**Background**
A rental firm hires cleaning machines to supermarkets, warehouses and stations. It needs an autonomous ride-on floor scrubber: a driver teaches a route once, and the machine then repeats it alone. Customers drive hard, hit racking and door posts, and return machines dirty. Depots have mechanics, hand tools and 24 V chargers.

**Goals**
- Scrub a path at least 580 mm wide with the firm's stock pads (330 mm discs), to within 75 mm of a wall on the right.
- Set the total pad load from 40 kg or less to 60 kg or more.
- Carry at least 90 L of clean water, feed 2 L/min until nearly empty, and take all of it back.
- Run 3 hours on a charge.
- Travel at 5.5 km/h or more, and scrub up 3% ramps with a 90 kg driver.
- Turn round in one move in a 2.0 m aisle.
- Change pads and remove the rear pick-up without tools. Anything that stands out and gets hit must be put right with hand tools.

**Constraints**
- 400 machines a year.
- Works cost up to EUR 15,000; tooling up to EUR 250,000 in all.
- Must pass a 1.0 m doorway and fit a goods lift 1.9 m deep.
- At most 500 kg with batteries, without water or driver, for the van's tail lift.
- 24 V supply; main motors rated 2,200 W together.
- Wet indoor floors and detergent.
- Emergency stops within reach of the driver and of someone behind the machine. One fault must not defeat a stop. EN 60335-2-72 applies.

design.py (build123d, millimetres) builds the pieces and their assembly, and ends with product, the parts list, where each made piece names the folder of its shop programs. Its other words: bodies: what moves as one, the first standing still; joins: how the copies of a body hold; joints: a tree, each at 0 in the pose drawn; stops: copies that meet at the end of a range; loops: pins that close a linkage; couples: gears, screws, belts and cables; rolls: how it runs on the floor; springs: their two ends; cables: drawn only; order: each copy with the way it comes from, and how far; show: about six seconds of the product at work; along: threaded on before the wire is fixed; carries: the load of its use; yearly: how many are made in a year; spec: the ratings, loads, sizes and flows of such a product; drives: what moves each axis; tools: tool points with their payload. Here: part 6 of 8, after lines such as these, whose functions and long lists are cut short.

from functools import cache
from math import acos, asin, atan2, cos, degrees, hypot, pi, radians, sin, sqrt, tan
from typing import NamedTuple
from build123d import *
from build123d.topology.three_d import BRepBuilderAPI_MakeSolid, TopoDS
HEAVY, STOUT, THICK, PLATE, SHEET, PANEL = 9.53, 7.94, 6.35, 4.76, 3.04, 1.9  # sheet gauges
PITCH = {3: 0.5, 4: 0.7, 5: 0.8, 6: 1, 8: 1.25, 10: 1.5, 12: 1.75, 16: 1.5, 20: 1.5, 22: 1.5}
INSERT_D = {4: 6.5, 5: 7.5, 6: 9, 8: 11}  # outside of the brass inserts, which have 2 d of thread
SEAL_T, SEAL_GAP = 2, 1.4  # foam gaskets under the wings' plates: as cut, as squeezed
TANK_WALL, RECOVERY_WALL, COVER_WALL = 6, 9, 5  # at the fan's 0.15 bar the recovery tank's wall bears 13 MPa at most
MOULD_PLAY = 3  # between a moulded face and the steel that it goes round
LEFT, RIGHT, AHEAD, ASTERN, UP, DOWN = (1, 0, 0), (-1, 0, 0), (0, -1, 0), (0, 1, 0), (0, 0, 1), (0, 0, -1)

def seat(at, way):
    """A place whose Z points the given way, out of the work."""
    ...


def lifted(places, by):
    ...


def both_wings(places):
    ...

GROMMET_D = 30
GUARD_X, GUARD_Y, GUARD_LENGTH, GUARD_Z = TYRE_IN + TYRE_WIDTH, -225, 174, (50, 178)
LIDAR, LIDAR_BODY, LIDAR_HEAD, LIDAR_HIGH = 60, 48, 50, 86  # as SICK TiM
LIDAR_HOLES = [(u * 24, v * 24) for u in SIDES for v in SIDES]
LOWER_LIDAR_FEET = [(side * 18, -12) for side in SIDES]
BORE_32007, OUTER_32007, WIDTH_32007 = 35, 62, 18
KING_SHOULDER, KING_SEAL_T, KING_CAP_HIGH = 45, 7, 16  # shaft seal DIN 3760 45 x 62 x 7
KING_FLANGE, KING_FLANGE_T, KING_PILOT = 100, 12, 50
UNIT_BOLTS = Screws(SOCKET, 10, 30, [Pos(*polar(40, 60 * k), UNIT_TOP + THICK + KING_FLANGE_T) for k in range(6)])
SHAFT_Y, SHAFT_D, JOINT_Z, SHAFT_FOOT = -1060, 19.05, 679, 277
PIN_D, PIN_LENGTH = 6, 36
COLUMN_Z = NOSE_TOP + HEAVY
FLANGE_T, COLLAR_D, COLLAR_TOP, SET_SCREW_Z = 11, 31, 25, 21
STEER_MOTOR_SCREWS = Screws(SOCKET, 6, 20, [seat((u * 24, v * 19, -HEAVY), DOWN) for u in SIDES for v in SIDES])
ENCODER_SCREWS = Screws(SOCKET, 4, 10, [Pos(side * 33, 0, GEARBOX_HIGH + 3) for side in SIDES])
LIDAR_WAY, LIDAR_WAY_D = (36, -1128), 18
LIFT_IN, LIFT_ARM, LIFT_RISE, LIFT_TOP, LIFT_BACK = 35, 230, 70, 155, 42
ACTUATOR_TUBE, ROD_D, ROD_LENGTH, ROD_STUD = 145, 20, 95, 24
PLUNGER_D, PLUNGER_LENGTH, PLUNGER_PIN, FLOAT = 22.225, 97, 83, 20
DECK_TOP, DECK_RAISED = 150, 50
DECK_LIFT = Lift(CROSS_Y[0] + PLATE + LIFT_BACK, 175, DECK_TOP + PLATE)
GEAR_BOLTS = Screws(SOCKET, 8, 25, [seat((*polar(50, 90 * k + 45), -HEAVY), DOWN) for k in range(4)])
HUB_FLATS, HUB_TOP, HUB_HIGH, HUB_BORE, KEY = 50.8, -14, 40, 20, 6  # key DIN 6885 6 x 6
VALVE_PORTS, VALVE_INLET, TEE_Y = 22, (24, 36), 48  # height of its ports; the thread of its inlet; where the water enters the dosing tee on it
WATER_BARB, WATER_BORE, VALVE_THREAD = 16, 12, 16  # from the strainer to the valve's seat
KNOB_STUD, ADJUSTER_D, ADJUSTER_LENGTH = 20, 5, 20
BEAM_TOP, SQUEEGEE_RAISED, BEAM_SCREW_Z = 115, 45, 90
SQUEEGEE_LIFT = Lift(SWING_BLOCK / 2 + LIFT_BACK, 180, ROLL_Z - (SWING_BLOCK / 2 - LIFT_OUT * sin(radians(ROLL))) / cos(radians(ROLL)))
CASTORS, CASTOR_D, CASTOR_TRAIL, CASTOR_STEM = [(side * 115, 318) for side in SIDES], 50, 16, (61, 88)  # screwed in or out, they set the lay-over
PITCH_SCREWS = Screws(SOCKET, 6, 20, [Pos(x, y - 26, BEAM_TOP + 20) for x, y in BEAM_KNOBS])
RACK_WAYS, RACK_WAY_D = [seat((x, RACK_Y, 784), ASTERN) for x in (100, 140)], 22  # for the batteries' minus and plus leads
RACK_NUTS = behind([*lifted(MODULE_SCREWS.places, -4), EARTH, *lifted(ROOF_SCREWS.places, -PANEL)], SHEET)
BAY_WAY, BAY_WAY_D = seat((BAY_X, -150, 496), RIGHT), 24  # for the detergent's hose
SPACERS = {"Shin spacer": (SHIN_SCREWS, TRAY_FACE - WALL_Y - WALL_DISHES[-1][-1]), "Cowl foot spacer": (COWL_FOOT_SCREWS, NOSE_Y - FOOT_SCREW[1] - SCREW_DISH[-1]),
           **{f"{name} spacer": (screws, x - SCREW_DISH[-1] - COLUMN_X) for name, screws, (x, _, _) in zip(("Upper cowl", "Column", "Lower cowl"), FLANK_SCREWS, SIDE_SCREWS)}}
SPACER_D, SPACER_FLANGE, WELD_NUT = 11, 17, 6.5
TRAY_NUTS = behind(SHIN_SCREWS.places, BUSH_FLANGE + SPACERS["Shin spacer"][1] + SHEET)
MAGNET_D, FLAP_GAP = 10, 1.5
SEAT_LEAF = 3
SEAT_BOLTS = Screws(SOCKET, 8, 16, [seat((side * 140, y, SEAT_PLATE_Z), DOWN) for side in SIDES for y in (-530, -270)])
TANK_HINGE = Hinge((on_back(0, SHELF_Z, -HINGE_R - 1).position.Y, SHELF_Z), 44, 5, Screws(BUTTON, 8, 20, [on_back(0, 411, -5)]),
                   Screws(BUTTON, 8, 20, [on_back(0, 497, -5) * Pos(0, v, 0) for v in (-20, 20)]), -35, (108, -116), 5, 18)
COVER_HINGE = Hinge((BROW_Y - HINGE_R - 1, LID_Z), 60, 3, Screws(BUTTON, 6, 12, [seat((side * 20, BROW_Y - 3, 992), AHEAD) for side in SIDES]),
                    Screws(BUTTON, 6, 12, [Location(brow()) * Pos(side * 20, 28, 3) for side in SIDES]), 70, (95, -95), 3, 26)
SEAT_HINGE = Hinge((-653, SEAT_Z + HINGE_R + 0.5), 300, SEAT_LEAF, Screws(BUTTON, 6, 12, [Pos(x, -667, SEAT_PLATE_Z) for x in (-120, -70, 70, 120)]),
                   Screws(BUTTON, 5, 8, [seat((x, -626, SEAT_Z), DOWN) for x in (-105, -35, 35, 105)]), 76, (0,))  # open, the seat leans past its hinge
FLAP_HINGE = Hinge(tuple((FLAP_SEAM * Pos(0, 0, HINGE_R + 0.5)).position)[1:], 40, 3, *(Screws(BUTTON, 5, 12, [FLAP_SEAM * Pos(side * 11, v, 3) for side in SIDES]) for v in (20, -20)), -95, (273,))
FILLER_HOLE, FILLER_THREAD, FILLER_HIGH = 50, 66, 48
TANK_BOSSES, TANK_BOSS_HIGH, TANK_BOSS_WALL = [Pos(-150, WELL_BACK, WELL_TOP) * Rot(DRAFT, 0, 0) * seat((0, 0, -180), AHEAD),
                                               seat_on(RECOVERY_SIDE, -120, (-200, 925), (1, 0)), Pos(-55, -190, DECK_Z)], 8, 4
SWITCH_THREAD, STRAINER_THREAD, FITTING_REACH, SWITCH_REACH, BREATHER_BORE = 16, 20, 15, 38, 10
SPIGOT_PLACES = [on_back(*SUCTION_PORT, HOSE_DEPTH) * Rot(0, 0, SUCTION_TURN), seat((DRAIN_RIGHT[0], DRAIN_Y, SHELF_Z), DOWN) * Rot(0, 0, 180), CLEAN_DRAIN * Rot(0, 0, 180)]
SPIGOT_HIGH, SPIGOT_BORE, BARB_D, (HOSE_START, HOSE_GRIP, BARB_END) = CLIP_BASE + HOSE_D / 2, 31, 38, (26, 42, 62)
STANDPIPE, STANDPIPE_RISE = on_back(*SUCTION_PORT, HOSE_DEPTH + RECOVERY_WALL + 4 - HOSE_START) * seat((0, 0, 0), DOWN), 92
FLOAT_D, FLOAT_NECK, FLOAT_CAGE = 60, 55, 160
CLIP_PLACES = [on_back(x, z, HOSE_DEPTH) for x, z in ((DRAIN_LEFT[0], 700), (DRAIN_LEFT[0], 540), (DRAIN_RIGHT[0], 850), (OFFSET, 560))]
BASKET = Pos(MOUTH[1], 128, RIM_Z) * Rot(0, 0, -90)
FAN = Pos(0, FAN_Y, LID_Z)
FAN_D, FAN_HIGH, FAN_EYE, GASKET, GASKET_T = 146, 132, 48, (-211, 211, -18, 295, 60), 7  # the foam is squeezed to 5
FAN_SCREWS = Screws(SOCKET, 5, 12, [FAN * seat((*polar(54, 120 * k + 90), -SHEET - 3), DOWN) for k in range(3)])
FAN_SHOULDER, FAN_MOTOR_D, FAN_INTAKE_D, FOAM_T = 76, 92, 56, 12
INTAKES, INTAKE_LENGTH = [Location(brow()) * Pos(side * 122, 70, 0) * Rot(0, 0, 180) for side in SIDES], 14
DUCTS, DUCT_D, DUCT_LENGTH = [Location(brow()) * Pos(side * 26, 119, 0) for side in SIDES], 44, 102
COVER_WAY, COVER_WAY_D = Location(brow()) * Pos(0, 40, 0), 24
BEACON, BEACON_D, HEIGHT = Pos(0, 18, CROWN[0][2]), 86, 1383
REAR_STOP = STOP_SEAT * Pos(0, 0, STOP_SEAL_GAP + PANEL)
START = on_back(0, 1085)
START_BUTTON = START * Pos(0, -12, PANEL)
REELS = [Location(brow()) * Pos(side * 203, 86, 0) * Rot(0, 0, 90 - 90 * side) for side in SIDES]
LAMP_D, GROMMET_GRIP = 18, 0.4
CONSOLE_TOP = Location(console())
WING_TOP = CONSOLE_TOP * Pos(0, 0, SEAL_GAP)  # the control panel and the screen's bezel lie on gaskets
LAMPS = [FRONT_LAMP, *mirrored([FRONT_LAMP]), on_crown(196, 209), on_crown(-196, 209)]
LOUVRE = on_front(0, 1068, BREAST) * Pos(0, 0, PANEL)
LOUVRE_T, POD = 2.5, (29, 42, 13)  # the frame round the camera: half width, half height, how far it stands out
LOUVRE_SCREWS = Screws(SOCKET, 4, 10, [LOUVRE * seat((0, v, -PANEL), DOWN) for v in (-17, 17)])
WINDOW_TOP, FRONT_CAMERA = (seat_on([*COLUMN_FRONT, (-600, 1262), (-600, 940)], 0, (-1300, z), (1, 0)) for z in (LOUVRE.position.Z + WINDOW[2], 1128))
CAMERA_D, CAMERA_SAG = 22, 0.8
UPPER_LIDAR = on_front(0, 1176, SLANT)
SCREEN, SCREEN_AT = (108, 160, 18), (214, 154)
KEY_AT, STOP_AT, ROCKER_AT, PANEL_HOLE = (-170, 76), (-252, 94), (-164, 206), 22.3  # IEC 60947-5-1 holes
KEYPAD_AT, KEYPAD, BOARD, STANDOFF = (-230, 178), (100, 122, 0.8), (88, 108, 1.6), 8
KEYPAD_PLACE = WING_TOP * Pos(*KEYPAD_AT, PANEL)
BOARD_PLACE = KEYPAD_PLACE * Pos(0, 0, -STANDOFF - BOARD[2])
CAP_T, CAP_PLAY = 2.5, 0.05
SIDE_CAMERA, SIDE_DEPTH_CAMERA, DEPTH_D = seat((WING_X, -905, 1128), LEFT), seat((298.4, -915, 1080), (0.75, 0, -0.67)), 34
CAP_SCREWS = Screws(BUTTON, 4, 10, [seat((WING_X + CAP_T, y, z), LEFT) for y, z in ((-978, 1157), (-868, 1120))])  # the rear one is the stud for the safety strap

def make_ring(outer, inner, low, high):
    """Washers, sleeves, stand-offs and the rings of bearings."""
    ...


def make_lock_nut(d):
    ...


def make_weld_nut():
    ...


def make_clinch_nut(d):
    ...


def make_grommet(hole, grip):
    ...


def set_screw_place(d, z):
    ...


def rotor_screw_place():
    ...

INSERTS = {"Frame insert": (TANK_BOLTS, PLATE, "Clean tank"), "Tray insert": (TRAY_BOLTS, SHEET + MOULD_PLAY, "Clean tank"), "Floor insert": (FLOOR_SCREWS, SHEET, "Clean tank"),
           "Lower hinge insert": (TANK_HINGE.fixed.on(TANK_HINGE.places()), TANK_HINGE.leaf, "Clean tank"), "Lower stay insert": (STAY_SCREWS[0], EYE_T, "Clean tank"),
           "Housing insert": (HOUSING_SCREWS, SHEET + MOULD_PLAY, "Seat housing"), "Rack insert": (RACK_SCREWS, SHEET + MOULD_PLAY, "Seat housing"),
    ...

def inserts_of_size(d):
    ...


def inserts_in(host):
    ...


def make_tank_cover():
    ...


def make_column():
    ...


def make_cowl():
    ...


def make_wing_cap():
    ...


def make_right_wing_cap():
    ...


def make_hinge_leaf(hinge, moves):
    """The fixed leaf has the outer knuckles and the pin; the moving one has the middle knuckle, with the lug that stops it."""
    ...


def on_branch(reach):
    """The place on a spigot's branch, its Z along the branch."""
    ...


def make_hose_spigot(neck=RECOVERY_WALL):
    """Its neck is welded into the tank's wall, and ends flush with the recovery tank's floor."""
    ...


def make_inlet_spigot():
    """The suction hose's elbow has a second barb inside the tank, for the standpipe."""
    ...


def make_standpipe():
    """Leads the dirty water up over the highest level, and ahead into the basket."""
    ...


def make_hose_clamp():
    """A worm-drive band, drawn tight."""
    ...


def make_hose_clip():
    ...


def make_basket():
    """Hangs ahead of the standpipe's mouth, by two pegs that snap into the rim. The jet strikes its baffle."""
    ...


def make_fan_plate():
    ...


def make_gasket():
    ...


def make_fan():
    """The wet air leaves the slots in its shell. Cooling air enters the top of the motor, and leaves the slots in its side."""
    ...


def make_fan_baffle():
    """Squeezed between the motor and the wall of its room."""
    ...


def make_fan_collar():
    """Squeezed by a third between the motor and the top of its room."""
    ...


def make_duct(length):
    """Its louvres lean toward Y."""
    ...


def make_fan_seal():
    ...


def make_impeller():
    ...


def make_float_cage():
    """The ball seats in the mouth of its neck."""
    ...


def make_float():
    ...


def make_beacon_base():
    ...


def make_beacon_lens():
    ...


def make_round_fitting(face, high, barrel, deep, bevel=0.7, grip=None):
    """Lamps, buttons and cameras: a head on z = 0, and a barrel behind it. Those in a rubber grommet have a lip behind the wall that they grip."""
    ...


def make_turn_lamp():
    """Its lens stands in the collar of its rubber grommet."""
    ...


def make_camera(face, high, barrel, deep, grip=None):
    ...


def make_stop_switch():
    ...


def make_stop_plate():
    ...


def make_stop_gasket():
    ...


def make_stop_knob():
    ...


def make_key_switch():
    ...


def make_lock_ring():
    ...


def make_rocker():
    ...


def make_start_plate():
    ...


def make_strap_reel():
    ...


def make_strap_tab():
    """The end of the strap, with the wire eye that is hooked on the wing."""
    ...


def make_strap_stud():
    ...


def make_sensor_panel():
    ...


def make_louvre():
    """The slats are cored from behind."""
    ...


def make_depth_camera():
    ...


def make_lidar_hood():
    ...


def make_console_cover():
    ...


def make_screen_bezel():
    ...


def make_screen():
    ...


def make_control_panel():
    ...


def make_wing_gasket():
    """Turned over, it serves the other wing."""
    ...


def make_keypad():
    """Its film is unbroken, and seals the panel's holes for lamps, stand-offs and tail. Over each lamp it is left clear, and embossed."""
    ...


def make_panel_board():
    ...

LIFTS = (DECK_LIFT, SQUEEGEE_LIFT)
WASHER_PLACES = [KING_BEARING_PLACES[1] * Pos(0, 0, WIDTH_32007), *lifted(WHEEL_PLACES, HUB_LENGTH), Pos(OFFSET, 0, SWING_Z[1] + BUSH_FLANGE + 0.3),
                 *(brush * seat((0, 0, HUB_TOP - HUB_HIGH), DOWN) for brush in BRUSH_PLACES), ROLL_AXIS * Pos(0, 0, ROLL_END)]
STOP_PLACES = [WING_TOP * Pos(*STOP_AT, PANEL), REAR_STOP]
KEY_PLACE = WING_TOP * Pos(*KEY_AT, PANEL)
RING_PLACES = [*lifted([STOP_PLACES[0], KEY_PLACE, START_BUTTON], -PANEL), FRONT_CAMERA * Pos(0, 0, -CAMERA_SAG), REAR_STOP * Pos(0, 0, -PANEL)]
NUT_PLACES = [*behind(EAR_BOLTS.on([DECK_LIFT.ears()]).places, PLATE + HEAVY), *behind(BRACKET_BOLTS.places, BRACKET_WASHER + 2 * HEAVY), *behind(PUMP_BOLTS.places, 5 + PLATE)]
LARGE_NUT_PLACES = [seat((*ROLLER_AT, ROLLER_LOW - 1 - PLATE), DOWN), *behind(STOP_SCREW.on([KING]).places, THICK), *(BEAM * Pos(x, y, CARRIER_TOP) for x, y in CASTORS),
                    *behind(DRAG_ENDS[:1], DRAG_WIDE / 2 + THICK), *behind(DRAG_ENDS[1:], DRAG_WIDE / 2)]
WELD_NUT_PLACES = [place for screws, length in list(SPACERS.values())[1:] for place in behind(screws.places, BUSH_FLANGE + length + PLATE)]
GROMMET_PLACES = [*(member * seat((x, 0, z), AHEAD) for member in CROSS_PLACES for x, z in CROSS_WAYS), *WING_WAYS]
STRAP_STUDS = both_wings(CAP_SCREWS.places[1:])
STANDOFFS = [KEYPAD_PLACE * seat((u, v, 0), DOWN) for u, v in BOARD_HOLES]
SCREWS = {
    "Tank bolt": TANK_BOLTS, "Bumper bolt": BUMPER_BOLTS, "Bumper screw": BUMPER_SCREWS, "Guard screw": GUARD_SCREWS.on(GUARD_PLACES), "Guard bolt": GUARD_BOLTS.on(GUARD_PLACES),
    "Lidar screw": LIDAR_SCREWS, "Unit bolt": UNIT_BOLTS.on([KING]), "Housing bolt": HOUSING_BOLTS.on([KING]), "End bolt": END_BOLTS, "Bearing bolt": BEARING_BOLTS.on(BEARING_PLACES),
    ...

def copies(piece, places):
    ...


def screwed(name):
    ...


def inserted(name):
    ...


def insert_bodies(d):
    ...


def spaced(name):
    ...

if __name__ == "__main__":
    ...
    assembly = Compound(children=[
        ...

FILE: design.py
        SPIGOT_PLACES[0] * make_inlet_spigot(),  # Inlet spigot
        *copies(make_hose_spigot(), SPIGOT_PLACES[1:]),  # Hose spigot
        STANDPIPE * make_standpipe(),  # Standpipe
        *copies(make_hose_clamp(), [*(spigot * on_branch(HOSE_GRIP) for spigot in SPIGOT_PLACES), STANDPIPE * Pos(0, 0, HOSE_GRIP)]),  # Hose clamp
        *copies(make_hose_clip(), CLIP_PLACES),  # Hose clip
        BASKET * make_basket(),  # Debris basket
        Pos() * make_tank_cover(),  # Tank cover
        *copies(make_hinge_leaf(COVER_HINGE, False), COVER_HINGE.places()),  # Cover hinge
        *copies(make_hinge_leaf(COVER_HINGE, True), COVER_HINGE.places()),  # Cover hinge leaf
        Pos() * make_fan_plate(),  # Fan plate
        Pos() * make_gasket(),  # Gasket
        FAN * make_fan(),  # Vacuum motor
        FAN * make_impeller(),  # Impeller
        FAN * make_fan_seal(),  # Fan seal
        FAN * Pos(0, 0, FAN_SHOULDER) * make_fan_baffle(),  # Fan baffle
        FAN * Pos(0, 0, FAN_HIGH) * make_fan_collar(),  # Fan collar
        *copies(make_duct(DUCT_LENGTH), DUCTS),  # Cooling duct
        *copies(make_duct(INTAKE_LENGTH), INTAKES),  # Intake grille
        FAN * Pos(0, 0, -SHEET) * make_float_cage(),  # Float cage
        FAN * Pos(0, 0, FLOAT_D / 2 + 3 - SHEET - FLOAT_CAGE) * make_float(),  # Float
        BEACON * make_beacon_base(),  # Beacon base
        BEACON * make_beacon_lens(),  # Beacon lens
        START * make_start_plate(),  # Start plate
        START_BUTTON * make_round_fitting(30, 7, 22, 26, 2.5),  # Start button
        *copies(make_strap_reel(), REELS),  # Strap reel
        *copies(make_strap_tab(), REELS),  # Strap tab
        *copies(make_strap_stud(), STRAP_STUDS),  # Strap stud
        *copies(make_turn_lamp(), LAMPS),  # Turn lamp
        *copies(make_stop_switch(), STOP_PLACES),  # Stop switch
        *copies(make_stop_knob(), STOP_PLACES),  # Stop knob
        REAR_STOP * make_stop_plate(),  # Stop plate
        REAR_STOP * Pos(0, 0, -PANEL) * make_stop_gasket(),  # Stop gasket
        *copies(make_lock_ring(), RING_PLACES),  # Lock ring
        Pos() * make_column(),  # Column housing
        Pos() * make_cowl(),  # Cowl
        Pos() * make_wing_cap(),  # Left wing cap
        Pos() * make_right_wing_cap(),  # Right wing cap
        *copies(make_camera(28, 4, CAMERA_D + GROMMET_GRIP, 24, CAP_T + COVER_WALL), both_wings(lifted([SIDE_CAMERA], CAP_T))),  # Side camera
        *copies(make_camera(DEPTH_D, 4, DEPTH_D + GROMMET_GRIP, 22, COVER_WALL + 3), both_wings([SIDE_DEPTH_CAMERA])),  # Side depth camera
        Pos() * make_sensor_panel(),  # Sensor panel
        LOUVRE * make_louvre(),  # Louvre
        LOUVRE * make_depth_camera(),  # Depth camera
        FRONT_CAMERA * Pos(0, 0, PANEL) * make_camera(28, 4, CAMERA_D, 24),  # Front camera
        UPPER_LIDAR * Pos(0, 0, PANEL) * make_lidar_hood(),  # Lidar hood
        CONSOLE_TOP * make_console_cover(),  # Console cover
        WING_TOP * make_screen_bezel(),  # Screen bezel
        WING_TOP * Pos(*SCREEN_AT) * make_screen(),  # Touchscreen
        WING_TOP * make_control_panel(),  # Control panel
        *copies(make_wing_gasket(), [WING_TOP, WING_TOP * Pos(0, 0, -SEAL_T) * Rot(0, 180, 0)]),  # Wing gasket
        KEYPAD_PLACE * make_keypad(),  # Keypad
        *copies(make_ring(4.2, 3, 0, STANDOFF), STANDOFFS),  # Stand-off
        BOARD_PLACE * make_panel_board(),  # Panel board
        KEY_PLACE * make_key_switch(),  # Key switch
        WING_TOP * Pos(*ROCKER_AT, PANEL) * make_rocker(),  # Direction rocker
        *spaced("Shin spacer"),  # Shin spacer
        *spaced("Upper cowl spacer"),  # Upper cowl spacer
        *spaced("Column spacer"),  # Column spacer
        *spaced("Lower cowl spacer"),  # Lower cowl spacer
        *spaced("Cowl foot spacer"),  # Cowl foot spacer
        *copies(make_clinch_nut(6), TRAY_NUTS),  # Tray nut
        *copies(make_clinch_nut(5), RACK_NUTS),  # Rack nut
        *copies(make_weld_nut(), WELD_NUT_PLACES),  # Weld nut
        *copies(make_lock_nut(8), NUT_PLACES),  # Lock nut
        *copies(make_lock_nut(10), LARGE_NUT_PLACES),  # Large lock nut
        COVER_WAY * make_grommet(COVER_WAY_D, COVER_WALL),  # Cover grommet
        BAY_WAY * make_grommet(BAY_WAY_D, COVER_WALL),  # Bay grommet
        *copies(make_grommet(GROMMET_D, PLATE), GROMMET_PLACES),  # Grommet
        Pos(*LIDAR_WAY, COLUMN_Z) * make_grommet(LIDAR_WAY_D, HEAVY),  # Foot grommet
        *screwed("Tank bolt"),  # Tank bolt
        *screwed("Bumper bolt"),  # Bumper bolt
        *screwed("Bumper screw"),  # Bumper screw
        *screwed("Guard screw"),  # Guard screw
        *screwed("Guard bolt"),  # Guard bolt
        *screwed("Lidar screw"),  # Lidar screw
        *screwed("Unit bolt"),  # Unit bolt
        *screwed("Housing bolt"),  # Housing bolt
        *screwed("End bolt"),  # End bolt
        *screwed("Bearing bolt"),  # Bearing bolt
        *screwed("Motor screw"),  # Motor screw
        *screwed("Encoder screw"),  # Encoder screw
        *screwed("Column bolt"),  # Column bolt
        *screwed("Pedal screw"),  # Pedal screw
        *screwed("Computer screw"),  # Computer screw
        *screwed("Hanger bolt"),  # Hanger bolt
        *screwed("Swing bolt"),  # Swing bolt
        *screwed("Ear bolt"),  # Ear bolt
        *screwed("Gearbox bolt"),  # Gearbox bolt
        *screwed("Valve screw"),  # Valve screw
        *screwed("Strap screw"),  # Strap screw
        *screwed("Roller bolt"),  # Roller bolt
        *screwed("Bracket bolt"),  # Bracket bolt
        *screwed("Front blade screw"),  # Front blade screw
        *screwed("Rear blade screw"),  # Rear blade screw
        *screwed("End roller bolt"),  # End roller bolt
        *screwed("Pump bolt"),  # Pump bolt
        *screwed("Tray bolt"),  # Tray bolt
        *screwed("Housing screw"),  # Housing screw
        *screwed("Rack screw"),  # Rack screw
        *screwed("Module screw"),  # Module screw
        *screwed("Floor screw"),  # Floor screw
        *screwed("Shin screw"),  # Shin screw
        *screwed("Upper cowl screw"),  # Upper cowl screw
        *screwed("Column screw"),  # Column screw
        *screwed("Lower cowl screw"),  # Lower cowl screw
        *screwed("Cowl foot screw"),  # Cowl foot screw
        *screwed("Fitting screw"),  # Fitting screw
        *screwed("Cup screw"),  # Cup screw
        *screwed("Seat bolt"),  # Seat bolt
        *screwed("Seat hinge screw"),  # Seat hinge screw
        *screwed("Seat leaf screw"),  # Seat leaf screw
        *screwed("Lower hinge screw"),  # Lower hinge screw
        *screwed("Upper hinge screw"),  # Upper hinge screw
        *screwed("Brow screw"),  # Brow screw
        *screwed("Cover screw"),  # Cover screw
        *screwed("Clip screw"),  # Clip screw
        *screwed("Fan plate screw"),  # Fan plate screw
        *screwed("Fan screw"),  # Fan screw
        *screwed("Beacon screw"),  # Beacon screw
        *screwed("Start screw"),  # Start screw
        *screwed("Reel screw"),  # Reel screw
        *screwed("Panel screw"),  # Panel screw
        *screwed("Louvre screw"),  # Louvre screw
        *screwed("Hood screw"),  # Hood screw
        *screwed("Console screw"),  # Console screw
        *screwed("Wing screw"),  # Wing screw
        *screwed("Cap screw"),  # Cap screw
        *screwed("Board screw"),  # Board screw
        *screwed("Stop screw"),  # Stop screw
        *screwed("Earth screw"),  # Earth screw
        *screwed("Lower stay screw"),  # Lower stay screw
        *screwed("Upper stay screw"),  # Upper stay screw
        *screwed("Pedal bolt"),  # Pedal bolt
        *screwed("Clamp bolt"),  # Clamp bolt
        *screwed("Roof screw"),  # Roof screw
        *screwed("Loom screw"),  # Loom screw
        *screwed("Flap screw"),  # Flap screw
        *screwed("King bolt"),  # King bolt
        *screwed("Horn screw"),  # Horn screw
        *screwed("Post screw"),  # Post screw
        *screwed("Front drag bolt"),  # Front drag bolt
        *screwed("Rear drag bolt"),  # Rear drag bolt
        *screwed("Block bolt"),  # Block bolt
        *screwed("Pitch screw"),  # Pitch screw
        *screwed("Fulcrum screw"),  # Fulcrum screw
        *screwed("Stop plate screw"),  # Stop plate screw
        *screwed("Shroud screw"),  # Shroud screw
        *screwed("Back panel screw"),  # Back panel screw
        *inserted("Frame insert"),  # Frame insert
        *inserted("Tray insert"),  # Tray insert
        *inserted("Floor insert"),  # Floor insert
        *inserted("Lower hinge insert"),  # Lower hinge insert
        *inserted("Lower stay insert"),  # Lower stay insert
        *inserted("Housing insert"),  # Housing insert
        *inserted("Rack insert"),  # Rack insert
        *inserted("Clamp insert"),  # Clamp insert
        *inserted("Seat hinge insert"),  # Seat hinge insert
        *inserted("Fitting insert"),  # Fitting insert
        *inserted("Cup insert"),  # Cup insert
        *inserted("Upper hinge insert"),  # Upper hinge insert
        *inserted("Upper stay insert"),  # Upper stay insert
        *inserted("Brow insert"),  # Brow insert
        *inserted("Clip insert"),  # Clip insert
        *inserted("Loom insert"),  # Loom insert
        *inserted("Cover insert"),  # Cover insert
        *inserted("Fan plate insert"),  # Fan plate insert
        *inserted("Beacon insert"),  # Beacon insert
        *inserted("Start insert"),  # Start insert
        *inserted("Stop insert"),  # Stop insert
        *inserted("Reel insert"),  # Reel insert
        *inserted("Console insert"),  # Console insert
        *inserted("Wing insert"),  # Wing insert
        *inserted("Cap insert"),  # Cap insert
        *inserted("Flap hinge insert"),  # Flap hinge insert
        *inserted("Flap insert"),  # Flap insert
        *insert_bodies(4),  # M4 insert body
        *insert_bodies(5),  # M5 insert body
        *insert_bodies(6),  # M6 insert body
        *insert_bodies(8),  # M8 insert body
    ])


# ---------------------------------------------------------------- product
BODY, BLACK, DARK, ZINC, STEEL = "#879a96 plastic", "#1b1b1d paint", "#1e1e20 plastic", "zinc steel", "stainless steel"
MILD, INOX, ALU, ACETAL, BLUE, RED = "mild steel S235", "stainless steel 304", "aluminium 6061-T6", "acetal (POM)", "#1457d6 plastic", "#e8503c plastic"
FRAME_PIECES = ["Axle", "Side rail", "Cross member", "Nose plate", "Cowl plate", "Hanger pad", "Stub axle", "Tank foot", "Bumper boss", "Hoop", "Swing stop", "Wheel guard", "Guard gusset"]
MADE = [(MILD, BLACK, [*FRAME_PIECES, "Bumper", "Lidar guard", "Lidar shelf", "Column foot", "Column side", "Shelf", "Cross bar", "Hanger", "Ears", "Ear foot", "Lift arm", "Side plate", "Side backing", "Side strap",
                       "King plate", "Steering stop", "Guide sleeve", "Drag block", "Roller leg", "Stop plate", "Pedal block", "Pedal stop", "Pedal shaft", "Back panel",
                       "Roller bracket", "Roll block", "Carrier", "Floor plate", "Battery tray", "Battery clamp", "Seat plate", "Start plate", "Sensor panel", "Screen bezel", "Control panel"]),
        (MILD, ZINC, ["End washer", "King housing", "Swing block", "Rack", "Rack cover", "Wheel spacer"]), (MILD, "#8b8d8c paint", ["Pedal", "Deck shroud"]), ("steel S355MC", "#8b8d8c paint", ["Accelerator arm", "Brake arm"]),
        (MILD, "#879a96 paint", ["Console cover"]), ("steel C45", ZINC, ["King pin", "Large sprocket", "Lower shaft", "Upper shaft", "Plunger"]),
        ("stainless steel 420", STEEL, ["Link pin"]), (INOX, BLACK, ["Swing post", "Roll stub"]),
        ("brass C360", "brass", ["Slide eye"]), ("spring steel", ZINC, ["Deck spring"]), ("rubber EPDM", DARK, ["Battery buffer", "Side buffer"]),
        ("stainless steel 303", STEEL, ["Roller sleeve", "Deck roller sleeve", "Guide post"]), (INOX, STEEL, ["Beam plate", "Front rib", "Rear rib", "Suction port", "Front clamp", "Rear clamp", "Fan plate"]),
        (ALU, "aluminium", ["Deck plate", "Brush hub"]), (ACETAL, BLUE, ["Deck roller", "End roller"]), (ACETAL, DARK, ["Eye spacer"]),
        ("rubber NR", RED, ["Left side blade", "Right side blade", "Front blade", "Rear blade"]), ("rubber EPDM", "#6a6662 plastic", ["Tread"]), ("foam", DARK, ["Gasket", "Fan seal", "Fan baffle", "Fan collar", "Wing gasket", "Stop gasket"]),
        ("HDPE", BODY, ["Clean tank", "Seat housing", "Flap", "Recovery tank", "Tank cover", "Column housing", "Cowl"]),
        ("ABS", "#e8641e plastic", ["Louvre"]), ("ABS", DARK, ["Lidar hood", "Left wing cap", "Right wing cap"]), ("FR4", "green plastic", ["Panel board"])]


def bought(name, finish, material, grams, *threads, **more):
    return {"bought": name, "finish": finish, "material": material, "grams": grams, **({"threads": [t for group in threads for t in group]} if threads else {}), **more}


def thread(d, start, end, male=False, pitch=None):
    return [{"male": male, "d": d, "pitch": pitch or PITCH[d], "from": [0, 0, start], "to": [0, 0, end]}]


def sockets(places, d, start, end, male=False):
    """Tapped holes or nipples of a bought unit, between two depths under their places."""
    return [{"male": male, "d": d, "pitch": PITCH[d], "from": point(p * Pos(0, 0, -start)), "to": point(p * Pos(0, 0, -end))} for p in places]


def point(place):
    return [round(c, 3) for c in (place.position if isinstance(place, Location) else place)]


def way(place, sense=1):
    return [round(c * sense, 5) + 0 for c in Plane(place).z_dir]


WHEEL_UNIT = "drive wheel unit 250 x 80: motor 24 V 850 W, gearbox 24:1, spring brake 8 N m, encoder"
STEERING_UNIT = "steering motor 24 V 150 W with hollow-shaft gearbox 36:1, can be driven back"
ACTUATOR = "linear actuator 24 V 2000 N, 50 stroke, self-locking, with settable limit switches and position feedback"
BRUSH_UNIT, FAN_UNIT = "brush motor 24 V 450 W with gearbox 12:1 and lip seal", "bypass vacuum motor with fan 24 V 450 W, with thermal cut-out"
INSERT_UNIT = "spin-weld insert M{}: blind brass thread in a closed HDPE body with a conical head"
FLANGE_UNIT, JOINT_UNIT, TAPER = "flange bearing, 3/4 inch bore", "universal joint DIN 808, 3/4 inch bores", "taper roller bearing 32007"
PEDAL_UNIT, ENCODER_UNIT, REAR_WHEEL = "Hall pedal sensor 5 V with return spring", "multi-turn absolute hollow-shaft encoder 5 V, geared, without battery", "solid wheel 254 x 72"
DRIVER_UNIT, FLOAT_UNIT, STOP_UNIT, REEL_UNIT = "gimballed pad driver 330 with spring clip, hook face and centre lock", "float shut-off with filter cage", "emergency stop 22 mm, 2 NC, 24 V 6 A, IP65", "safety strap reel"
CASTOR_UNIT, INLET_UNIT = f"swivel castor {CASTOR_D} with stem M10, stainless", "mains inlet IEC C14 230 V 10 A with splash cap and terminal boot"
DRAG_UNIT = f"link rod with two sealed rod ends 10, {LIFT_ARM} between centres, adjustable"
HINGES = {"Seat hinge": (SEAT_HINGE, "friction hinge 300, 20 N m, with end stop", 260), "Tank hinge": (TANK_HINGE, "hinge 44 with end stop", 110),
          "Cover hinge": (COVER_HINGE, "friction hinge 60, 8 N m, with end stop", 65), "Flap hinge": (FLAP_HINGE, "hinge 40 with end stop", 35)}
BLACK_SCREWS = ("Bumper screw", "Guard screw", "Strap screw", "Panel screw", "Hood screw", "Wing screw", "Cap screw", "Flap screw", "Pedal bolt", "Back panel screw")  # all others are A2 stainless
# Screws without a lock nut get thread locker, those inside the recovery tank and the fittings in the tanks' bosses thread sealant.
BOUGHT = {
    "Wheel unit": bought(WHEEL_UNIT, "#77797b paint", "cast iron", 26000, sockets(UNIT_BOLTS.places, 10, THICK + KING_FLANGE_T, 33)),
    "Brake cap": bought(WHEEL_UNIT, "chrome", "steel", 2200), "Drive tyre": bought(WHEEL_UNIT, "#7a3220 plastic", "polyurethane on steel", 4200),
    "King bearing cup": bought(TAPER, "steel", "bearing steel", 90), "King bearing cone": bought(TAPER, "steel", "bearing steel", 130),
    "King bearing spacer": bought("spacer ring, ground to the pair of bearings 32007", "steel", "bearing steel", 95),

    "King seal": bought(f"shaft seal DIN 3760 {KING_SHOULDER} x {OUTER_32007} x {KING_SEAL_T}", DARK, "rubber NBR", 18), "King cap": bought(f"rubber-covered grease cap {OUTER_32007}", DARK, "rubber NBR", 45),
    "Chain": bought("roller chain ISO 606 08B-1, 54 links", "blackened steel", "steel", 490), "Small sprocket": bought("sprocket 08B-1, 12 teeth", "steel", "steel C45", 190),
    "Flange bearing": bought(FLANGE_UNIT, "#35527a paint", "cast iron", 300), "Bearing collar": bought(FLANGE_UNIT, "steel", "bearing steel", 90, sockets([set_screw_place(SHAFT_D, SET_SCREW_Z)], 5, 0, 6)),
    "Lower yoke": bought(JOINT_UNIT, "steel", "steel", 170), "Joint cross": bought(JOINT_UNIT, "steel", "steel", 30), "Upper yoke": bought(JOINT_UNIT, "steel", "steel", 170),
    "Steering motor": bought(STEERING_UNIT, "#3a3c40 paint", "aluminium", 3300, sockets(STEER_MOTOR_SCREWS.places, 6, HEAVY, 22), sockets(ENCODER_SCREWS.places, 4, 3, 12)),
    "Steering quill": bought(STEERING_UNIT, "steel", "steel", 450), "Steering encoder": bought(ENCODER_UNIT, DARK, "PBT", 90), "Encoder rotor": bought(ENCODER_UNIT, "aluminium", "aluminium", 40, sockets([rotor_screw_place()], 5, 0, 6)),
    "Hand wheel": bought("steering wheel 305", DARK, "polyurethane on steel", 1300), "Bellows": bought("shaft bellows", DARK, "rubber", 40),
    "Pedal sensor": bought(PEDAL_UNIT, "#3a3c40 paint", "aluminium", 110), "Pedal rotor": bought(PEDAL_UNIT, "steel", "steel", 220),
    "Pedal bush": bought("oil-filled plain bush 3/4 x 7/8 x 1 1/2 inch", "brass", "sintered bronze", 26),
    "Rear rim": bought(REAR_WHEEL, DARK, "PA6", 1500), "Rear tyre": bought(REAR_WHEEL, "#47443f plastic", "polyurethane", 1600),
    "Wheel bearing inner ring": {"bought": "BEARING 6205"}, "Wheel bearing outer ring": {"bought": "BEARING 6205", "finish": "#a2503c paint"},
    "Guard brush": bought(f"strip brush {GUARD_LENGTH}", DARK, "PP bristles", 55), "Bumper brush": bought("strip brush 1230, formed", DARK, "PP bristles", 380),
    "Lidar": bought("lidar 270 degrees, 24 V 4 W", DARK, "aluminium", 250, sockets([Pos(u, v, LIDAR_BODY) for u, v in LIDAR_HOLES] + [seat((x, y, 0), DOWN) for x, y in LOWER_LIDAR_FEET], 4, 0, 10)),
    "Computer": bought("navigation computer 24 V 60 W, finned case with fan", "aluminium", "aluminium", 2900), "Modem": bought("cellular modem 24 V 5 W", DARK, "ABS", 220),
    "Actuator": bought(ACTUATOR, "#9a9c9e paint", "aluminium", 1150), "Actuator rod": bought(ACTUATOR, STEEL, "stainless steel", 250, thread(12, ROD_STUD, 0, True)),
    "Arm bush": bought("flanged plain bush 12 x 14", "#4a4a4c plastic", ACETAL, 1), "Swing bush": bought("flanged plain bush 25 x 28", "#4a4a4c plastic", ACETAL, 3),
    "Guide bush": bought("flanged plain bush 16 x 19", "#4a4a4c plastic", ACETAL, 3), "Drag link": bought(DRAG_UNIT, BLACK, "steel", 290), "Drag link ball": bought(DRAG_UNIT, STEEL, "stainless steel", 20),
    "Brush motor": bought(BRUSH_UNIT, BLACK, "steel", 10400, sockets(GEAR_BOLTS.places, 8, HEAVY, 27)),
    "Brush spindle": bought(BRUSH_UNIT, "steel", "steel", 280, thread(12, HUB_TOP - HUB_HIGH + 0.5, HUB_TOP - HUB_HIGH + 24.5)),
    "Pad driver": bought(DRIVER_UNIT, DARK, "PP", 1180), "Pad gimbal": bought(DRIVER_UNIT, DARK, "rubber NBR", 80), "Pad socket": bought(DRIVER_UNIT, DARK, "PP", 240),
    "Castor stem": bought(CASTOR_UNIT, STEEL, "stainless steel", 45, thread(10, *CASTOR_STEM[::-1], True)), "Castor fork": bought(CASTOR_UNIT, STEEL, "stainless steel", 55),
    "Castor wheel": bought(CASTOR_UNIT, "#77797b plastic", "PA6", 35),
    "Pad clip": bought(DRIVER_UNIT, STEEL, "spring steel", 17, flexible=True), "Pad": bought("floor pad 330", "#b3302a plastic", "felt", 150),
    "Nozzle": bought("hose nipple 9, M10", "brass", "brass", 15, thread(10, 0, -16, True)), "Water valve": bought("solenoid valve 24 V 8 W, seat 12, Kv 2, two outlets", DARK, "PA6", 210,
                                                                                                           sockets([seat((0, VALVE_INLET[1], VALVE_PORTS), ASTERN)], VALVE_THREAD, 0, VALVE_INLET[1] - VALVE_INLET[0], True)),
    "Star knob": bought("star knob with stud M8", DARK, "PA6", 28, thread(8, 0, -KNOB_STUD, True)), "Adjuster": bought(f"knurled screw DIN 464 M5 x {ADJUSTER_LENGTH}", STEEL, "stainless steel", 17, thread(ADJUSTER_D, ADJUSTER_LENGTH, 0, True)),
    "Filler neck": bought("spin-weld filler neck", BODY, "HDPE", 35, thread(FILLER_THREAD, FILLER_HIGH, 4, True, 4)), "Filler cap": bought("vented filler cap", "#a9aaa6 plastic", "PP", 50, thread(FILLER_THREAD, -16, 0, False, 4)),
    "Strainer": bought("strainer with shut-off cock", "#d9dad6 plastic", "PP", 110, thread(STRAINER_THREAD, 0, -FITTING_REACH, True)), "Level switch": bought("optical level switch 24 V", "white plastic", "PP", 20, thread(SWITCH_THREAD, 0, -FITTING_REACH, True)),
    "Breather": bought(f"tank vent M16, bore {BREATHER_BORE}, with a float ball", DARK, "PA6", 6, thread(SWITCH_THREAD, 0, -FITTING_REACH, True)),
    **{name: bought(f"spin-weld boss M{d}", BODY, "HDPE", 7, thread(d, TANK_BOSS_HIGH, -8)) for name, d in (("Tank boss", SWITCH_THREAD), ("Outlet boss", STRAINER_THREAD))},
    "Stay eye": bought("pressed eye M8 of a polyester stay cord 5", STEEL, "stainless steel", 9), "Earth lug": bought("ring terminal M5", "brass", "brass", 1),
    "Horn": bought("horn and reversing sounder 24 V 12 W, 85 to 100 dB(A), IP67", DARK, "PA6", 160),
    "Dosing tee": bought("injection tee with swivel nut M16, barb 16 with a flap, barb 6 with a check valve", "white plastic", "PP", 18, sockets([seat((0, VALVE_INLET[0], VALVE_PORTS), AHEAD)], VALVE_THREAD, 0, VALVE_INLET[1] - VALVE_INLET[0])),
    "Dosing pump": bought("dosing pump 24 V 10 W", DARK, "PP", 260), "Detergent bottle": bought("detergent bottle 1.5 L", "white plastic", "HDPE", 110),
    "Drain stub": bought("formed hose 38", DARK, "rubber EPDM", 150), "Suction hose": bought("suction stretch hose 38, 2:1, thin pleated wall on a wire helix", DARK, "polyurethane rubber", 230),
    "Clean drain hose": bought("soft drain hose 38 with pinch cuff and plug", DARK, "rubber EPDM", 220), "Dirty drain hose": bought("long soft drain hose 38 with pinch cuff and plug", DARK, "rubber EPDM", 270),
    "Hose spigot": bought(f"weld-in elbow with barb {BARB_D}", DARK, "HDPE", 35), "Hose clamp": bought("worm-drive hose clamp DIN 3017 32-50", STEEL, "stainless steel", 22),
    "Inlet spigot": bought(f"weld-in bulkhead elbow with two barbs {BARB_D}", DARK, "HDPE", 50), "Standpipe": bought("formed hose 38, two bends", DARK, "rubber EPDM", 100),
    "Cooling duct": bought(f"snap-in vent tube {DUCT_D} with louvres", DARK, "PP", 22), "Intake grille": bought(f"snap-in vent {DUCT_D} with louvres", DARK, "PP", 7),
    "Hose clip": bought("spring clip for hose 44", DARK, "PA6", 5), "Debris basket": bought("snap-in debris basket", DARK, "PP", 90),
    "Vacuum motor": bought(FAN_UNIT, ZINC, "steel", 2500, sockets(FAN_SCREWS.on([FAN.inverse()]).places, 5, SHEET + 3, 13)), "Impeller": bought(FAN_UNIT, "aluminium", "aluminium", 100),
    "Float cage": bought(FLOAT_UNIT, "white plastic", "PP", 70), "Float": bought(FLOAT_UNIT, "white plastic", "PP", 12, rattles=True),
    "Battery": bought("lead battery 12 V 210 Ah, BCI 921", "#2c2d30 plastic", "lead in PP", 60000), "Charger": bought("charger 230 V to 24 V 25 A, with mains fuse and drive inhibit contact", "aluminium", "aluminium", 2400),
    "Traction controller": bought("traction controller 24 V 150 A with brake output and safe enable input", DARK, "aluminium", 1100), "Machine controller": bought("machine controller 24 V 120 A with enable input, its outputs limited in current", DARK, "aluminium", 1300),
    "Steering driver": bought("servo driver 24 V 20 A with safe torque off", "aluminium", "aluminium", 280), "Contactor": bought("contactor 24 V 250 A with mirror contact", DARK, "PBT", 560),
    "Main fuse": bought("fuse 150 A in holder", "#b3302a plastic", "PBT", 120), "Breakers": bought("circuit breakers 100 A, 50 A, 40 A, 20 A and 10 A", DARK, "PBT", 190),
    "Pole fuse": bought("battery post clamp with fuse 175 A and cover", "#b3302a plastic", "PBT", 90), "Pole cap": bought("battery terminal boot", DARK, "rubber EPDM", 18),
    "Pole clamp": bought("battery post clamp 200 A, tinned, with bolt M6 and crimp barrel 25 mm2", ZINC, "brass", 95),
    "Safety relay": bought("safety relay 24 V, two channels with cross-fault detection, four forced contacts 6 A", "#e8d020 plastic", "PA6", 210),
    "Large shim": bought(f"spacer washer for M8, {MOULD_PLAY} thick", ZINC, "steel", 6), "Small shim": bought(f"spacer washer for M6, {MOULD_PLAY} thick", ZINC, "steel", 3),
    "Rack grommet": bought(f"cable grommet {RACK_WAY_D}", DARK, "rubber EPDM", 2), "Loom clip": bought("P-clip 20", DARK, "PA6", 3),
    "Inlet cap": bought(INLET_UNIT, DARK, "rubber EPDM", 14), "Mains inlet": bought(INLET_UNIT, DARK, "PA6", 40), "Battery socket": bought("battery socket 24 V 50 A", "#c0281e plastic", "PC", 45),
    "Level window": bought("level window", "#d8dcda plastic", "PC", 14), "Cup holder": bought("cup holder", DARK, "PP", 70),
    "Seat": bought("driver's seat on slides, with seat switch 24 V", "#222022 plastic", "vinyl on steel", 9500, sockets(SEAT_BOLTS.places, 8, PLATE, 18)),
    **{name + leaf: bought(unit, BLACK, "steel", grams) for name, (_, unit, grams) in HINGES.items() for leaf in ("", " leaf")},
    "Beacon base": bought("LED beacon 24 V 6 W", DARK, "PC", 130, thread(BEACON_D - 2, 30, 20, False, 2)), "Beacon lens": bought("beacon lens, amber", "#ffa40a plastic", "PC", 90, thread(BEACON_D - 2, 20, 30, True, 2)),
    "Turn lamp": bought("LED marker lamp 24 V 0.5 W in grommet", "#d9861c plastic", "rubber", 9), "Start button": bought("lit push button 22 mm, 24 V", "#2a55e6 plastic", "PC", 25, thread(22, 0, -16, True)),
    "Stop switch": bought(STOP_UNIT, "#e8d020 plastic", "PA6", 45, thread(22, 0, -16, True)), "Stop knob": bought(STOP_UNIT, "#c81e1e plastic", "PA6", 15),
    "Key switch": bought("key switch 22 mm, 24 V 10 A, IP65", "chrome", "zinc", 60, thread(22, 0, -16, True)), "Lock ring": bought("lock ring M22 x 1.5", DARK, "PA6", 2, thread(22, 0, -5)),
    "Direction rocker": bought("rocker switch 24 V, snap-in, with panel seal, IP66", DARK, "PA6", 20), "Keypad": bought("sealed membrane keypad, nine keys, clear lamp windows", "#20263a plastic", "PET", 14),
    "Touchscreen": bought("touchscreen 7 inch, 12 V 5 W", "#30343c plastic", "glass", 380), "Strap reel": bought(REEL_UNIT, DARK, "ABS", 520), "Strap tab": bought(REEL_UNIT, "#e6d83c plastic", "ABS", 8),
    "Strap stud": bought("mushroom stud M4 for a strap's eye", STEEL, "stainless steel", 4, thread(CAP_SCREWS.d, -CAP_SCREWS.length, 0, True)),
    "Depth camera": bought("depth camera 5 V 2 W", "#262a3a plastic", "aluminium", 70, sockets(LOUVRE_SCREWS.on([LOUVRE.inverse()]).places, 4, PANEL + LOUVRE_T, 11.5)),
    "Front camera": bought("colour camera 5 V, M22 barrel", DARK, "aluminium", 25, thread(22, 0, -16, True)), "Side camera": bought("code camera 5 V in grommet", DARK, "rubber", 20),
    "Side depth camera": bought("depth camera 5 V in grommet", "#101014 plastic", "rubber", 40),
    "Grommet": bought(f"cable grommet {GROMMET_D}", DARK, "rubber EPDM", 3), "Foot grommet": bought(f"long cable grommet {LIDAR_WAY_D}", DARK, "rubber EPDM", 2),
    "Bay grommet": bought(f"cable grommet {BAY_WAY_D}", DARK, "rubber EPDM", 2), "Cover grommet": bought(f"cable grommet {COVER_WAY_D}", DARK, "rubber EPDM", 2), "Tray nut": {"bought": "CLINCH M6"}, "Rack nut": {"bought": "CLINCH M5"},
    "Weld nut": bought("weld nut DIN 929 M8", BLACK, "mild steel", 5, thread(8, WELD_NUT, 0)),
    "Knob washer": bought("large washer 8.4 x 24 x 2, DIN 9021", STEEL, INOX, 6),
    **{name: bought(f"flanged spacer for M{s.d}, {length:.0f} long", ZINC, "steel", round(length * 0.4)) for name, (s, length) in SPACERS.items()},
    "Set screw": {"bought": "ISO4026 M5x6"}, "Cross pin": {"bought": f"ISO2338 {PIN_D}x{PIN_LENGTH}"}, "E-clip": {"bought": "DIN6799 10"}, "Lock nut": {"bought": "ISO7040 M8"}, "Large lock nut": {"bought": "ISO7040 M10"},
    **{name: {"bought": size, "finish": STEEL, "material": INOX} for name, size in
       (("Bracket washer", "ISO7089 M8"), ("Adjuster nut", f"ISO4032 M{ADJUSTER_D}"), ("Pitch nut", f"ISO4032 M{PITCH_SCREWS.d}"))},
    "Roller washer": {"bought": "ISO7089 M8"}, "Magnet": bought(f"snap-in magnet catch {MAGNET_D}, 15 N", DARK, "PA6", 3), "Seat foot": {"bought": f"FOOT 20x{SEAT_LEAF}"}, "Stand-off": {"bought": f"STANDOFF M3x{STANDOFF}"},
    **{name: {"bought": f"{s.kind} M{s.d}x{s.length}", **({"finish": "blackened steel"} if name in BLACK_SCREWS else {"finish": STEEL, "material": INOX})} for name, s in SCREWS.items()},
    **{name: bought(INSERT_UNIT.format(s.d), "brass", "brass", round(s.d ** 3 / 65, 1), thread(s.d, 0, -2 * s.d)) for name, (s, _, _) in INSERTS.items()},
    **{f"M{d} insert body": bought(INSERT_UNIT.format(d), BODY, "HDPE", round(d * d / 16, 1)) for d in INSERT_D}}


def one(*names):
    return [f"{name}-1" for name in names]


def some(name, *numbers):
    return [f"{name}-{k}" for k in numbers]


def run(name, first, last):
    return some(name, *range(first, last + 1))


def every(*names):
    return [copy for name in names for copy in run(name, 1, len(SCREWS[name].places))]


def inserts_of(host):
    return [copy for insert in inserts_in(host) for copy in (insert.brass, insert.body)]


def joined(kind, host, *others):
    return [[copy, host, kind] for group in others for copy in group]


def lift_bodies(name, k):
    """The links of the lift, k = 0 for the deck and 1 for the squeegee."""
    return {f"{name} lower arm": [f"Lift arm-{2 * k + 1}", *run("Arm bush", 8 * k + 1, 8 * k + 4)], f"{name} upper arm": [f"Lift arm-{2 * k + 2}", *run("Arm bush", 8 * k + 5, 8 * k + 8)],
            f"{name} actuator": [f"Actuator-{k + 1}", *([] if k else one("Deck spring"))], f"{name} rod": [f"Actuator rod-{k + 1}", f"Plunger-{k + 1}", f"End washer-{len(WASHER_PLACES) + k + 1}"],
            f"{name} eye": [f"Slide eye-{k + 1}"]}


def pinned(*numbers):
    return some("Link pin", *numbers) + some("E-clip", *numbers)


DRIVER_PIECES, CASTOR_PIECES = ("Pad driver", "Pad gimbal", "Pad socket", "Pad clip"), ("Castor stem", "Castor fork", "Castor wheel")
BODIES = {
    "frame": ["Axle-1"],
    "steering": [*one("King pin", "Large sprocket", "Wheel unit", "Brake cap", "End washer", "End bolt"), *run("King bearing cone", 1, 2), "King bearing spacer-1", "Large lock nut-2",
                 *every("Unit bolt", "Stop screw")],
    "drive wheel": ["Drive tyre-1"],
    "lower shaft": [*one("Lower shaft", "Small sprocket", "Lower yoke"), *run("Cross pin", 1, 2), *run("Bearing collar", 1, 2), *run("Set screw", 1, 2)],
    "joint cross": ["Joint cross-1"],
    "hand wheel": [*one("Upper shaft", "Upper yoke", "Steering quill", "Encoder rotor", "Hand wheel"), *run("Cross pin", 3, 5), "Bearing collar-3", *run("Set screw", 3, 4)],
    **{f"{side} wheel": [f"Rear rim-{k}", f"Rear tyre-{k}", *run("Wheel bearing outer ring", 2 * k - 1, 2 * k)] for k, side in ((1, "left"), (2, "right"))},
    **{name: [f"{name.title()} arm-1", f"Pedal shaft-{k}", f"Pedal-{k}", f"Pedal stop-{k}", f"Pedal rotor-{k}", f"Cross pin-{k + 5}"] for k, name in ((1, "accelerator"), (2, "brake"))},
    **lift_bodies("deck", 0),
    "deck": [*one("Deck plate", "Ears", "Ear foot", "Water valve", "Dosing tee", "Roller bracket", "Roller leg", "Deck roller sleeve", "Drag block", "Deck shroud"), "Drag link ball-2", *pinned(4, 5), *run("Lock nut", 1, 6),
             *some("Large lock nut", 1, 6), *(copy for name in ("Star knob", "Knob washer", "Guide post") for copy in run(name, 1, 4)), *(copy for name in ("Brush motor", "Nozzle", "Bracket washer") for copy in run(name, 1, 2)),
             *every("Ear bolt", "Gearbox bolt", "Valve screw", "Roller bolt", "Bracket bolt", "Post screw", "Rear drag bolt", "Block bolt", "Shroud screw")],
    "drag link": ["Drag link-1"],
    **{f"{side} side squeegee": [f"{side.title()} side blade-1", *(f"{name}-{k}" for name in ("Side plate", "Side backing", "Side strap")), *run("Strap screw", 4 * k - 3, 4 * k),
                                 *(copy for name in ("Guide sleeve", "Guide bush", "Adjuster", "Adjuster nut") for copy in run(name, 2 * k - 1, 2 * k))] for k, side in ((1, "left"), (2, "right"))},
    **{f"{side} brush": [*(f"{name}-{k}" for name in ("Brush spindle", "Brush hub", *DRIVER_PIECES, "Pad")), f"End washer-{k + 4}", f"End bolt-{k + 4}"] for k, side in ((1, "right"), (2, "left"))},
    "deck roller": ["Deck roller-1"],
    "swing": ["Swing block-1", "Hanger-2", *run("Swing bush", 1, 2), *every("Swing bolt"), *pinned(6, 7, 8), *run("Eye spacer", 3, 4)],
    **lift_bodies("squeegee", 1),
    "squeegee": ["Ears-2", "Roll stub-1", "End washer-7", "End bolt-7", *pinned(9, 10)],
    "beam": [*one("Carrier", "Roll block", "Beam plate", "Front rib", "Rear rib", "Suction port", "Front blade", "Rear blade", "Front clamp", "Rear clamp"), *run("Swing bush", 3, 4),
             *run("Castor stem", 1, 2), *run("Large lock nut", 3, 4), *run("Star knob", 5, 8), *run("Roller sleeve", 1, 2), *run("Roller washer", 1, 2),
             *run("Pitch nut", 1, 2), *every("Front blade screw", "Rear blade screw", "End roller bolt", "Pitch screw", "Fulcrum screw")],
    **{f"{side} castor {part}": [f"Castor {part}-{k}"] for k, side in ((1, "left"), (2, "right")) for part in ("fork", "wheel")},
    "flap": [*one("Flap", "Flap hinge leaf"), "Magnet-2", *run("Flap screw", 3, 4), *inserts_of("Flap")],
    "left roller": ["End roller-1"], "right roller": ["End roller-2"],
    "seat": [*one("Seat plate", "Seat", "Seat hinge leaf", "Back panel"), *run("Seat foot", 1, 4), *every("Seat bolt", "Seat leaf screw", "Back panel screw")],
    "recovery tank": [*one("Recovery tank", "Suction hose", "Clean drain hose", "Dirty drain hose", "Debris basket", "Inlet spigot", "Hose spigot", "Standpipe"), "Hose clamp-4",
                      "Level switch-2", "Tank boss-2", "Stay eye-2", *run("Tank hinge leaf", 1, 2), *run("Cover hinge", 1, 2),
                      *run("Hose clip", 1, 4), *(copy for name in ("Hose clamp", "Loom clip", "Loom screw") for copy in run(name, 1, 2)),
                      *every("Upper hinge screw", "Brow screw", "Clip screw", "Upper stay screw"), *inserts_of("Recovery tank")],
    "cover": [*one("Tank cover", "Fan plate", "Gasket", "Fan seal", "Fan baffle", "Fan collar", "Cover grommet", "Stop plate", "Stop gasket", "Vacuum motor", "Float cage", "Float", "Beacon base", "Beacon lens",
                   "Start plate", "Start button"), "Stop switch-2", "Stop knob-2", *some("Lock ring", 3, 5), *run("Cooling duct", 1, 2), *run("Intake grille", 1, 2),
              *run("Cover hinge leaf", 1, 2), *run("Strap reel", 1, 2), *run("Strap tab", 1, 2), *run("Turn lamp", 3, 4),
              *every("Cover screw", "Fan plate screw", "Fan screw", "Beacon screw", "Start screw", "Stop plate screw", "Reel screw"), *inserts_of("Tank cover")],
    "impeller": ["Impeller-1"]}

CLAMPED_HOSES = [("Suction hose-1", "Inlet spigot-1"), ("Dirty drain hose-1", "Hose spigot-1"), ("Drain stub-1", "Hose spigot-2"), ("Standpipe-1", "Inlet spigot-1")]
JOINS = [
    # MIG fillet welds, with 309L wire on the stainless swing post and roll stub; TIG on the pedals, and in stitches of 20 every 100 on the squeegee's ribs; filler neck, bosses and inserts are spin-welded, the elbows socket-welded
    *(join for k in (1, 2) for join in joined("weld", f"Side rail-{k}", one("Axle", "Nose plate"), run("Cross member", 1, 2), some("Stub axle", k), some("Tank foot", k),
                                              run("Bumper boss", 2 * k - 1, 2 * k))),
    *([f"Guard gusset-{k}", f"Wheel guard-{k}", "weld"] for k in (1, 2)),
    *joined("weld", "Nose plate-1", one("Cowl plate", "Cross member", "Hanger pad"), run("Hoop", 1, 2)), *joined("weld", "King plate-1", run("Steering stop", 1, 2)), ["Hanger pad-1", "Cross member-1", "weld"],
    *joined("weld", "Cowl plate-1", run("Weld nut", 1, 2)), ["Ears-1", "Ear foot-1", "weld"], ["Roll stub-1", "Ears-2", "weld"], ["Roll block-1", "Carrier-1", "weld"],
    *joined("weld", "Axle-1", one("Swing post"), run("Swing stop", 1, 2)), ["Lidar guard-1", "Bumper-1", "weld"], *joined("weld", "Lidar shelf-1", one("Bumper", "Lidar guard")),
    *(join for k in (1, 2) for join in joined("weld", f"Column side-{k}", one("Column foot"), run("Shelf", 1, 3), run("Cross bar", 1, 5), some("Weld nut", k + 2, k + 4, k + 6))),
    *(join for k, name in enumerate(("Accelerator", "Brake"), 1) for join in ([f"Pedal stop-{k}", f"Pedal shaft-{k}", "weld"], *joined("weld", f"{name} arm-1", [f"Pedal-{k}", f"Pedal stop-{k}"]))),
    *(join for k in (1, 2) for join in joined("weld", f"Side plate-{k}", some("Side backing", k), run("Guide sleeve", 2 * k - 1, 2 * k))), ["Roller leg-1", "Roller bracket-1", "weld"],
    *([f"Guide bush-{k}", f"Guide sleeve-{k}", "press"] for k in range(1, 5)),
    *joined("weld", "Beam plate-1", one("Front rib", "Rear rib", "Suction port")),
    *joined("weld", "Clean tank-1", one("Filler neck", "Outlet boss"), some("Tank boss", 1, 3), ["Hose spigot-2"]), *joined("weld", "Recovery tank-1", ["Tank boss-2"], one("Inlet spigot", "Hose spigot")),
    *([insert.body, insert.host + "-1", "weld"] for d in INSERT_D for insert in inserts_of_size(d)),
    *joined("press", "King housing-1", run("King bearing cup", 1, 2), one("King seal", "King cap")), *joined("press", "King pin-1", run("King bearing cone", 1, 2)),
    *([f"Wheel bearing outer ring-{k}", f"Rear rim-{(k + 1) // 2}", "press"] for k in range(1, 5)),
    *joined("press", "Lower shaft-1", run("Cross pin", 1, 2)), *joined("press", "Upper shaft-1", run("Cross pin", 3, 5)),
    *([f"Cross pin-{k + 5}", f"Pedal shaft-{k}", "press"] for k in (1, 2)),
    *([f"Arm bush-{k}", f"Lift arm-{(k + 3) // 4}", "press"] for k in range(1, 17)), *joined("press", "Swing block-1", run("Swing bush", 1, 2)),
    *joined("press", "Roll block-1", run("Swing bush", 3, 4)), *joined("press", "Pedal block-1", run("Pedal bush", 1, 2)),
    *([f"E-clip-{k}", f"Link pin-{k}", "snap"] for k in range(1, 11)),
    *([f"Pad clip-{k}", f"Brush hub-{k}", "clamp"] for k in (1, 2)),
    *([f"Pad-{k}", f"Pad driver-{k}", "press"] for k in (1, 2)),  # it clings to the driver's hook face, and is pushed over its centre lock
    ["Stop gasket-1", "Stop plate-1", "glue"], *joined("snap", "Tank cover-1", run("Cooling duct", 1, 2), run("Intake grille", 1, 2)), ["Debris basket-1", "Recovery tank-1", "snap"],
    *(join for k, (tube, spigot) in enumerate(CLAMPED_HOSES, 1) for join in ([tube, spigot, "press"], [f"Hose clamp-{k}", tube, "clamp"])),
    *joined("clamp", "Clean drain hose-1", run("Hose clip", 1, 2)), ["Hose clip-3", "Dirty drain hose-1", "clamp"], ["Hose clip-4", "Suction hose-1", "clamp"],
    *joined("glue", "Floor plate-1", run("Tread", 1, 2)), *joined("glue", "Seat plate-1", run("Seat foot", 1, 4)), *joined("glue", "Fan plate-1", one("Gasket", "Fan seal")),
    *joined("glue", "Vacuum motor-1", one("Fan baffle", "Fan collar")), *joined("glue", "Battery tray-1", run("Battery buffer", 1, 3), run("Side buffer", 1, 2)), ["Battery buffer-4", "Battery clamp-1", "glue"],
    *joined("clamp", "Battery-1", one("Pole fuse", "Pole clamp")), *joined("clamp", "Battery-2", run("Pole clamp", 2, 3)), *([f"Pole cap-{k}", f"Pole clamp-{k}", "snap"] for k in (1, 2, 3)),
    ["Bay grommet-1", "Seat housing-1", "press"], *joined("press", "Rack-1", run("Rack grommet", 1, 2)),
    *joined("rests", "Battery tray-1", run("Battery", 1, 2)), ["Detergent bottle-1", "Clean tank-1", "rests"], ["Magnet-1", "Seat housing-1", "snap"], ["Magnet-2", "Flap-1", "snap"],
    *joined("press", "Column housing-1", run("Turn lamp", 1, 2), run("Side camera", 1, 2), run("Side depth camera", 1, 2)), *joined("press", "Tank cover-1", run("Turn lamp", 3, 4), one("Cover grommet")),
    ["Bellows-1", "Console cover-1", "press"], ["Touchscreen-1", "Screen bezel-1", "glue"], ["Wing gasket-1", "Screen bezel-1", "glue"],
    *joined("glue", "Control panel-1", ["Keypad-1", "Wing gasket-2"]), ["Direction rocker-1", "Control panel-1", "snap"],
    *joined("press", "Control panel-1", run("Stand-off", 1, 4)), *joined("press", "Battery tray-1", run("Tray nut", 1, 2)), *joined("press", "Rack-1", run("Rack nut", 1, len(RACK_NUTS))), ["Foot grommet-1", "Column foot-1", "press"],
    *(join for k in (1, 2) for join in joined("press", f"Cross member-{k}", run("Grommet", 6 * k - 5, 6 * k)) + joined("press", f"Column side-{k}", some("Grommet", 12 + k)))]


def hinge(name, on, moves, at, axis=LEFT, **more):
    return {"name": name, "type": "hinge", "on": on, "moves": moves, "at": point(at), "axis": list(axis), **more}


def stroke(lift, by):
    """How far the actuator runs out to move what it carries by so much."""
    return round(lift.length(by) - lift.length(), 2)


def lift_joints(name, on, lift, travel):
    """Raised, the tool hangs by its pin in the end of the plunger's slot."""
    (lower, upper, top, _, tip), k = lift.pins(), LIFTS.index(lift) + 1
    slide, out = {"type": "slide", "at": point(tip)}, (tip - top).normalized()
    return [hinge(f"{name} lower arm", on, f"{name} lower arm", lower), hinge(f"{name} upper arm", on, f"{name} upper arm", upper), hinge(f"{name} level", f"{name} upper arm", name, tip),
            hinge(f"{name} actuator", on, f"{name} actuator", top),
            {"name": f"{name} lift", **slide, "on": f"{name} actuator", "moves": f"{name} rod", "axis": point(out), "range": travel, "after": {f"{name} float": 0}},
            {"name": f"{name} float", **slide, "on": f"{name} rod", "moves": f"{name} eye", "axis": point(-out), "range": [0, FLOAT], "after": {f"{name} lift": travel[1]},
             "holds_by": [f"Link pin-{5 * k}", f"Plunger-{k}"]}]


def lift_loops(name, lift):
    return [{"between": [f"{name} {link}", name], "at": point(pin), "axis": list(LEFT)} for link, pin in zip(("lower arm", "eye"), lift.pins()[3:])]


# The strokes at which pads and blades touch the floor. Run out from there, the actuators leave both free to follow it.
DECK_DOWN, SQUEEGEE_DOWN = stroke(DECK_LIFT, -DECK_RAISED), stroke(SQUEEGEE_LIFT, -SQUEEGEE_RAISED)
DECK_PRESS, SQUEEGEE_SLACK = 7, 12
LID_JOINTS = {"seat": ("frame", "Seat hinge"), "recovery tank": ("frame", "Tank hinge"), "cover": ("recovery tank", "Cover hinge"), "flap": ("frame", "Flap hinge")}
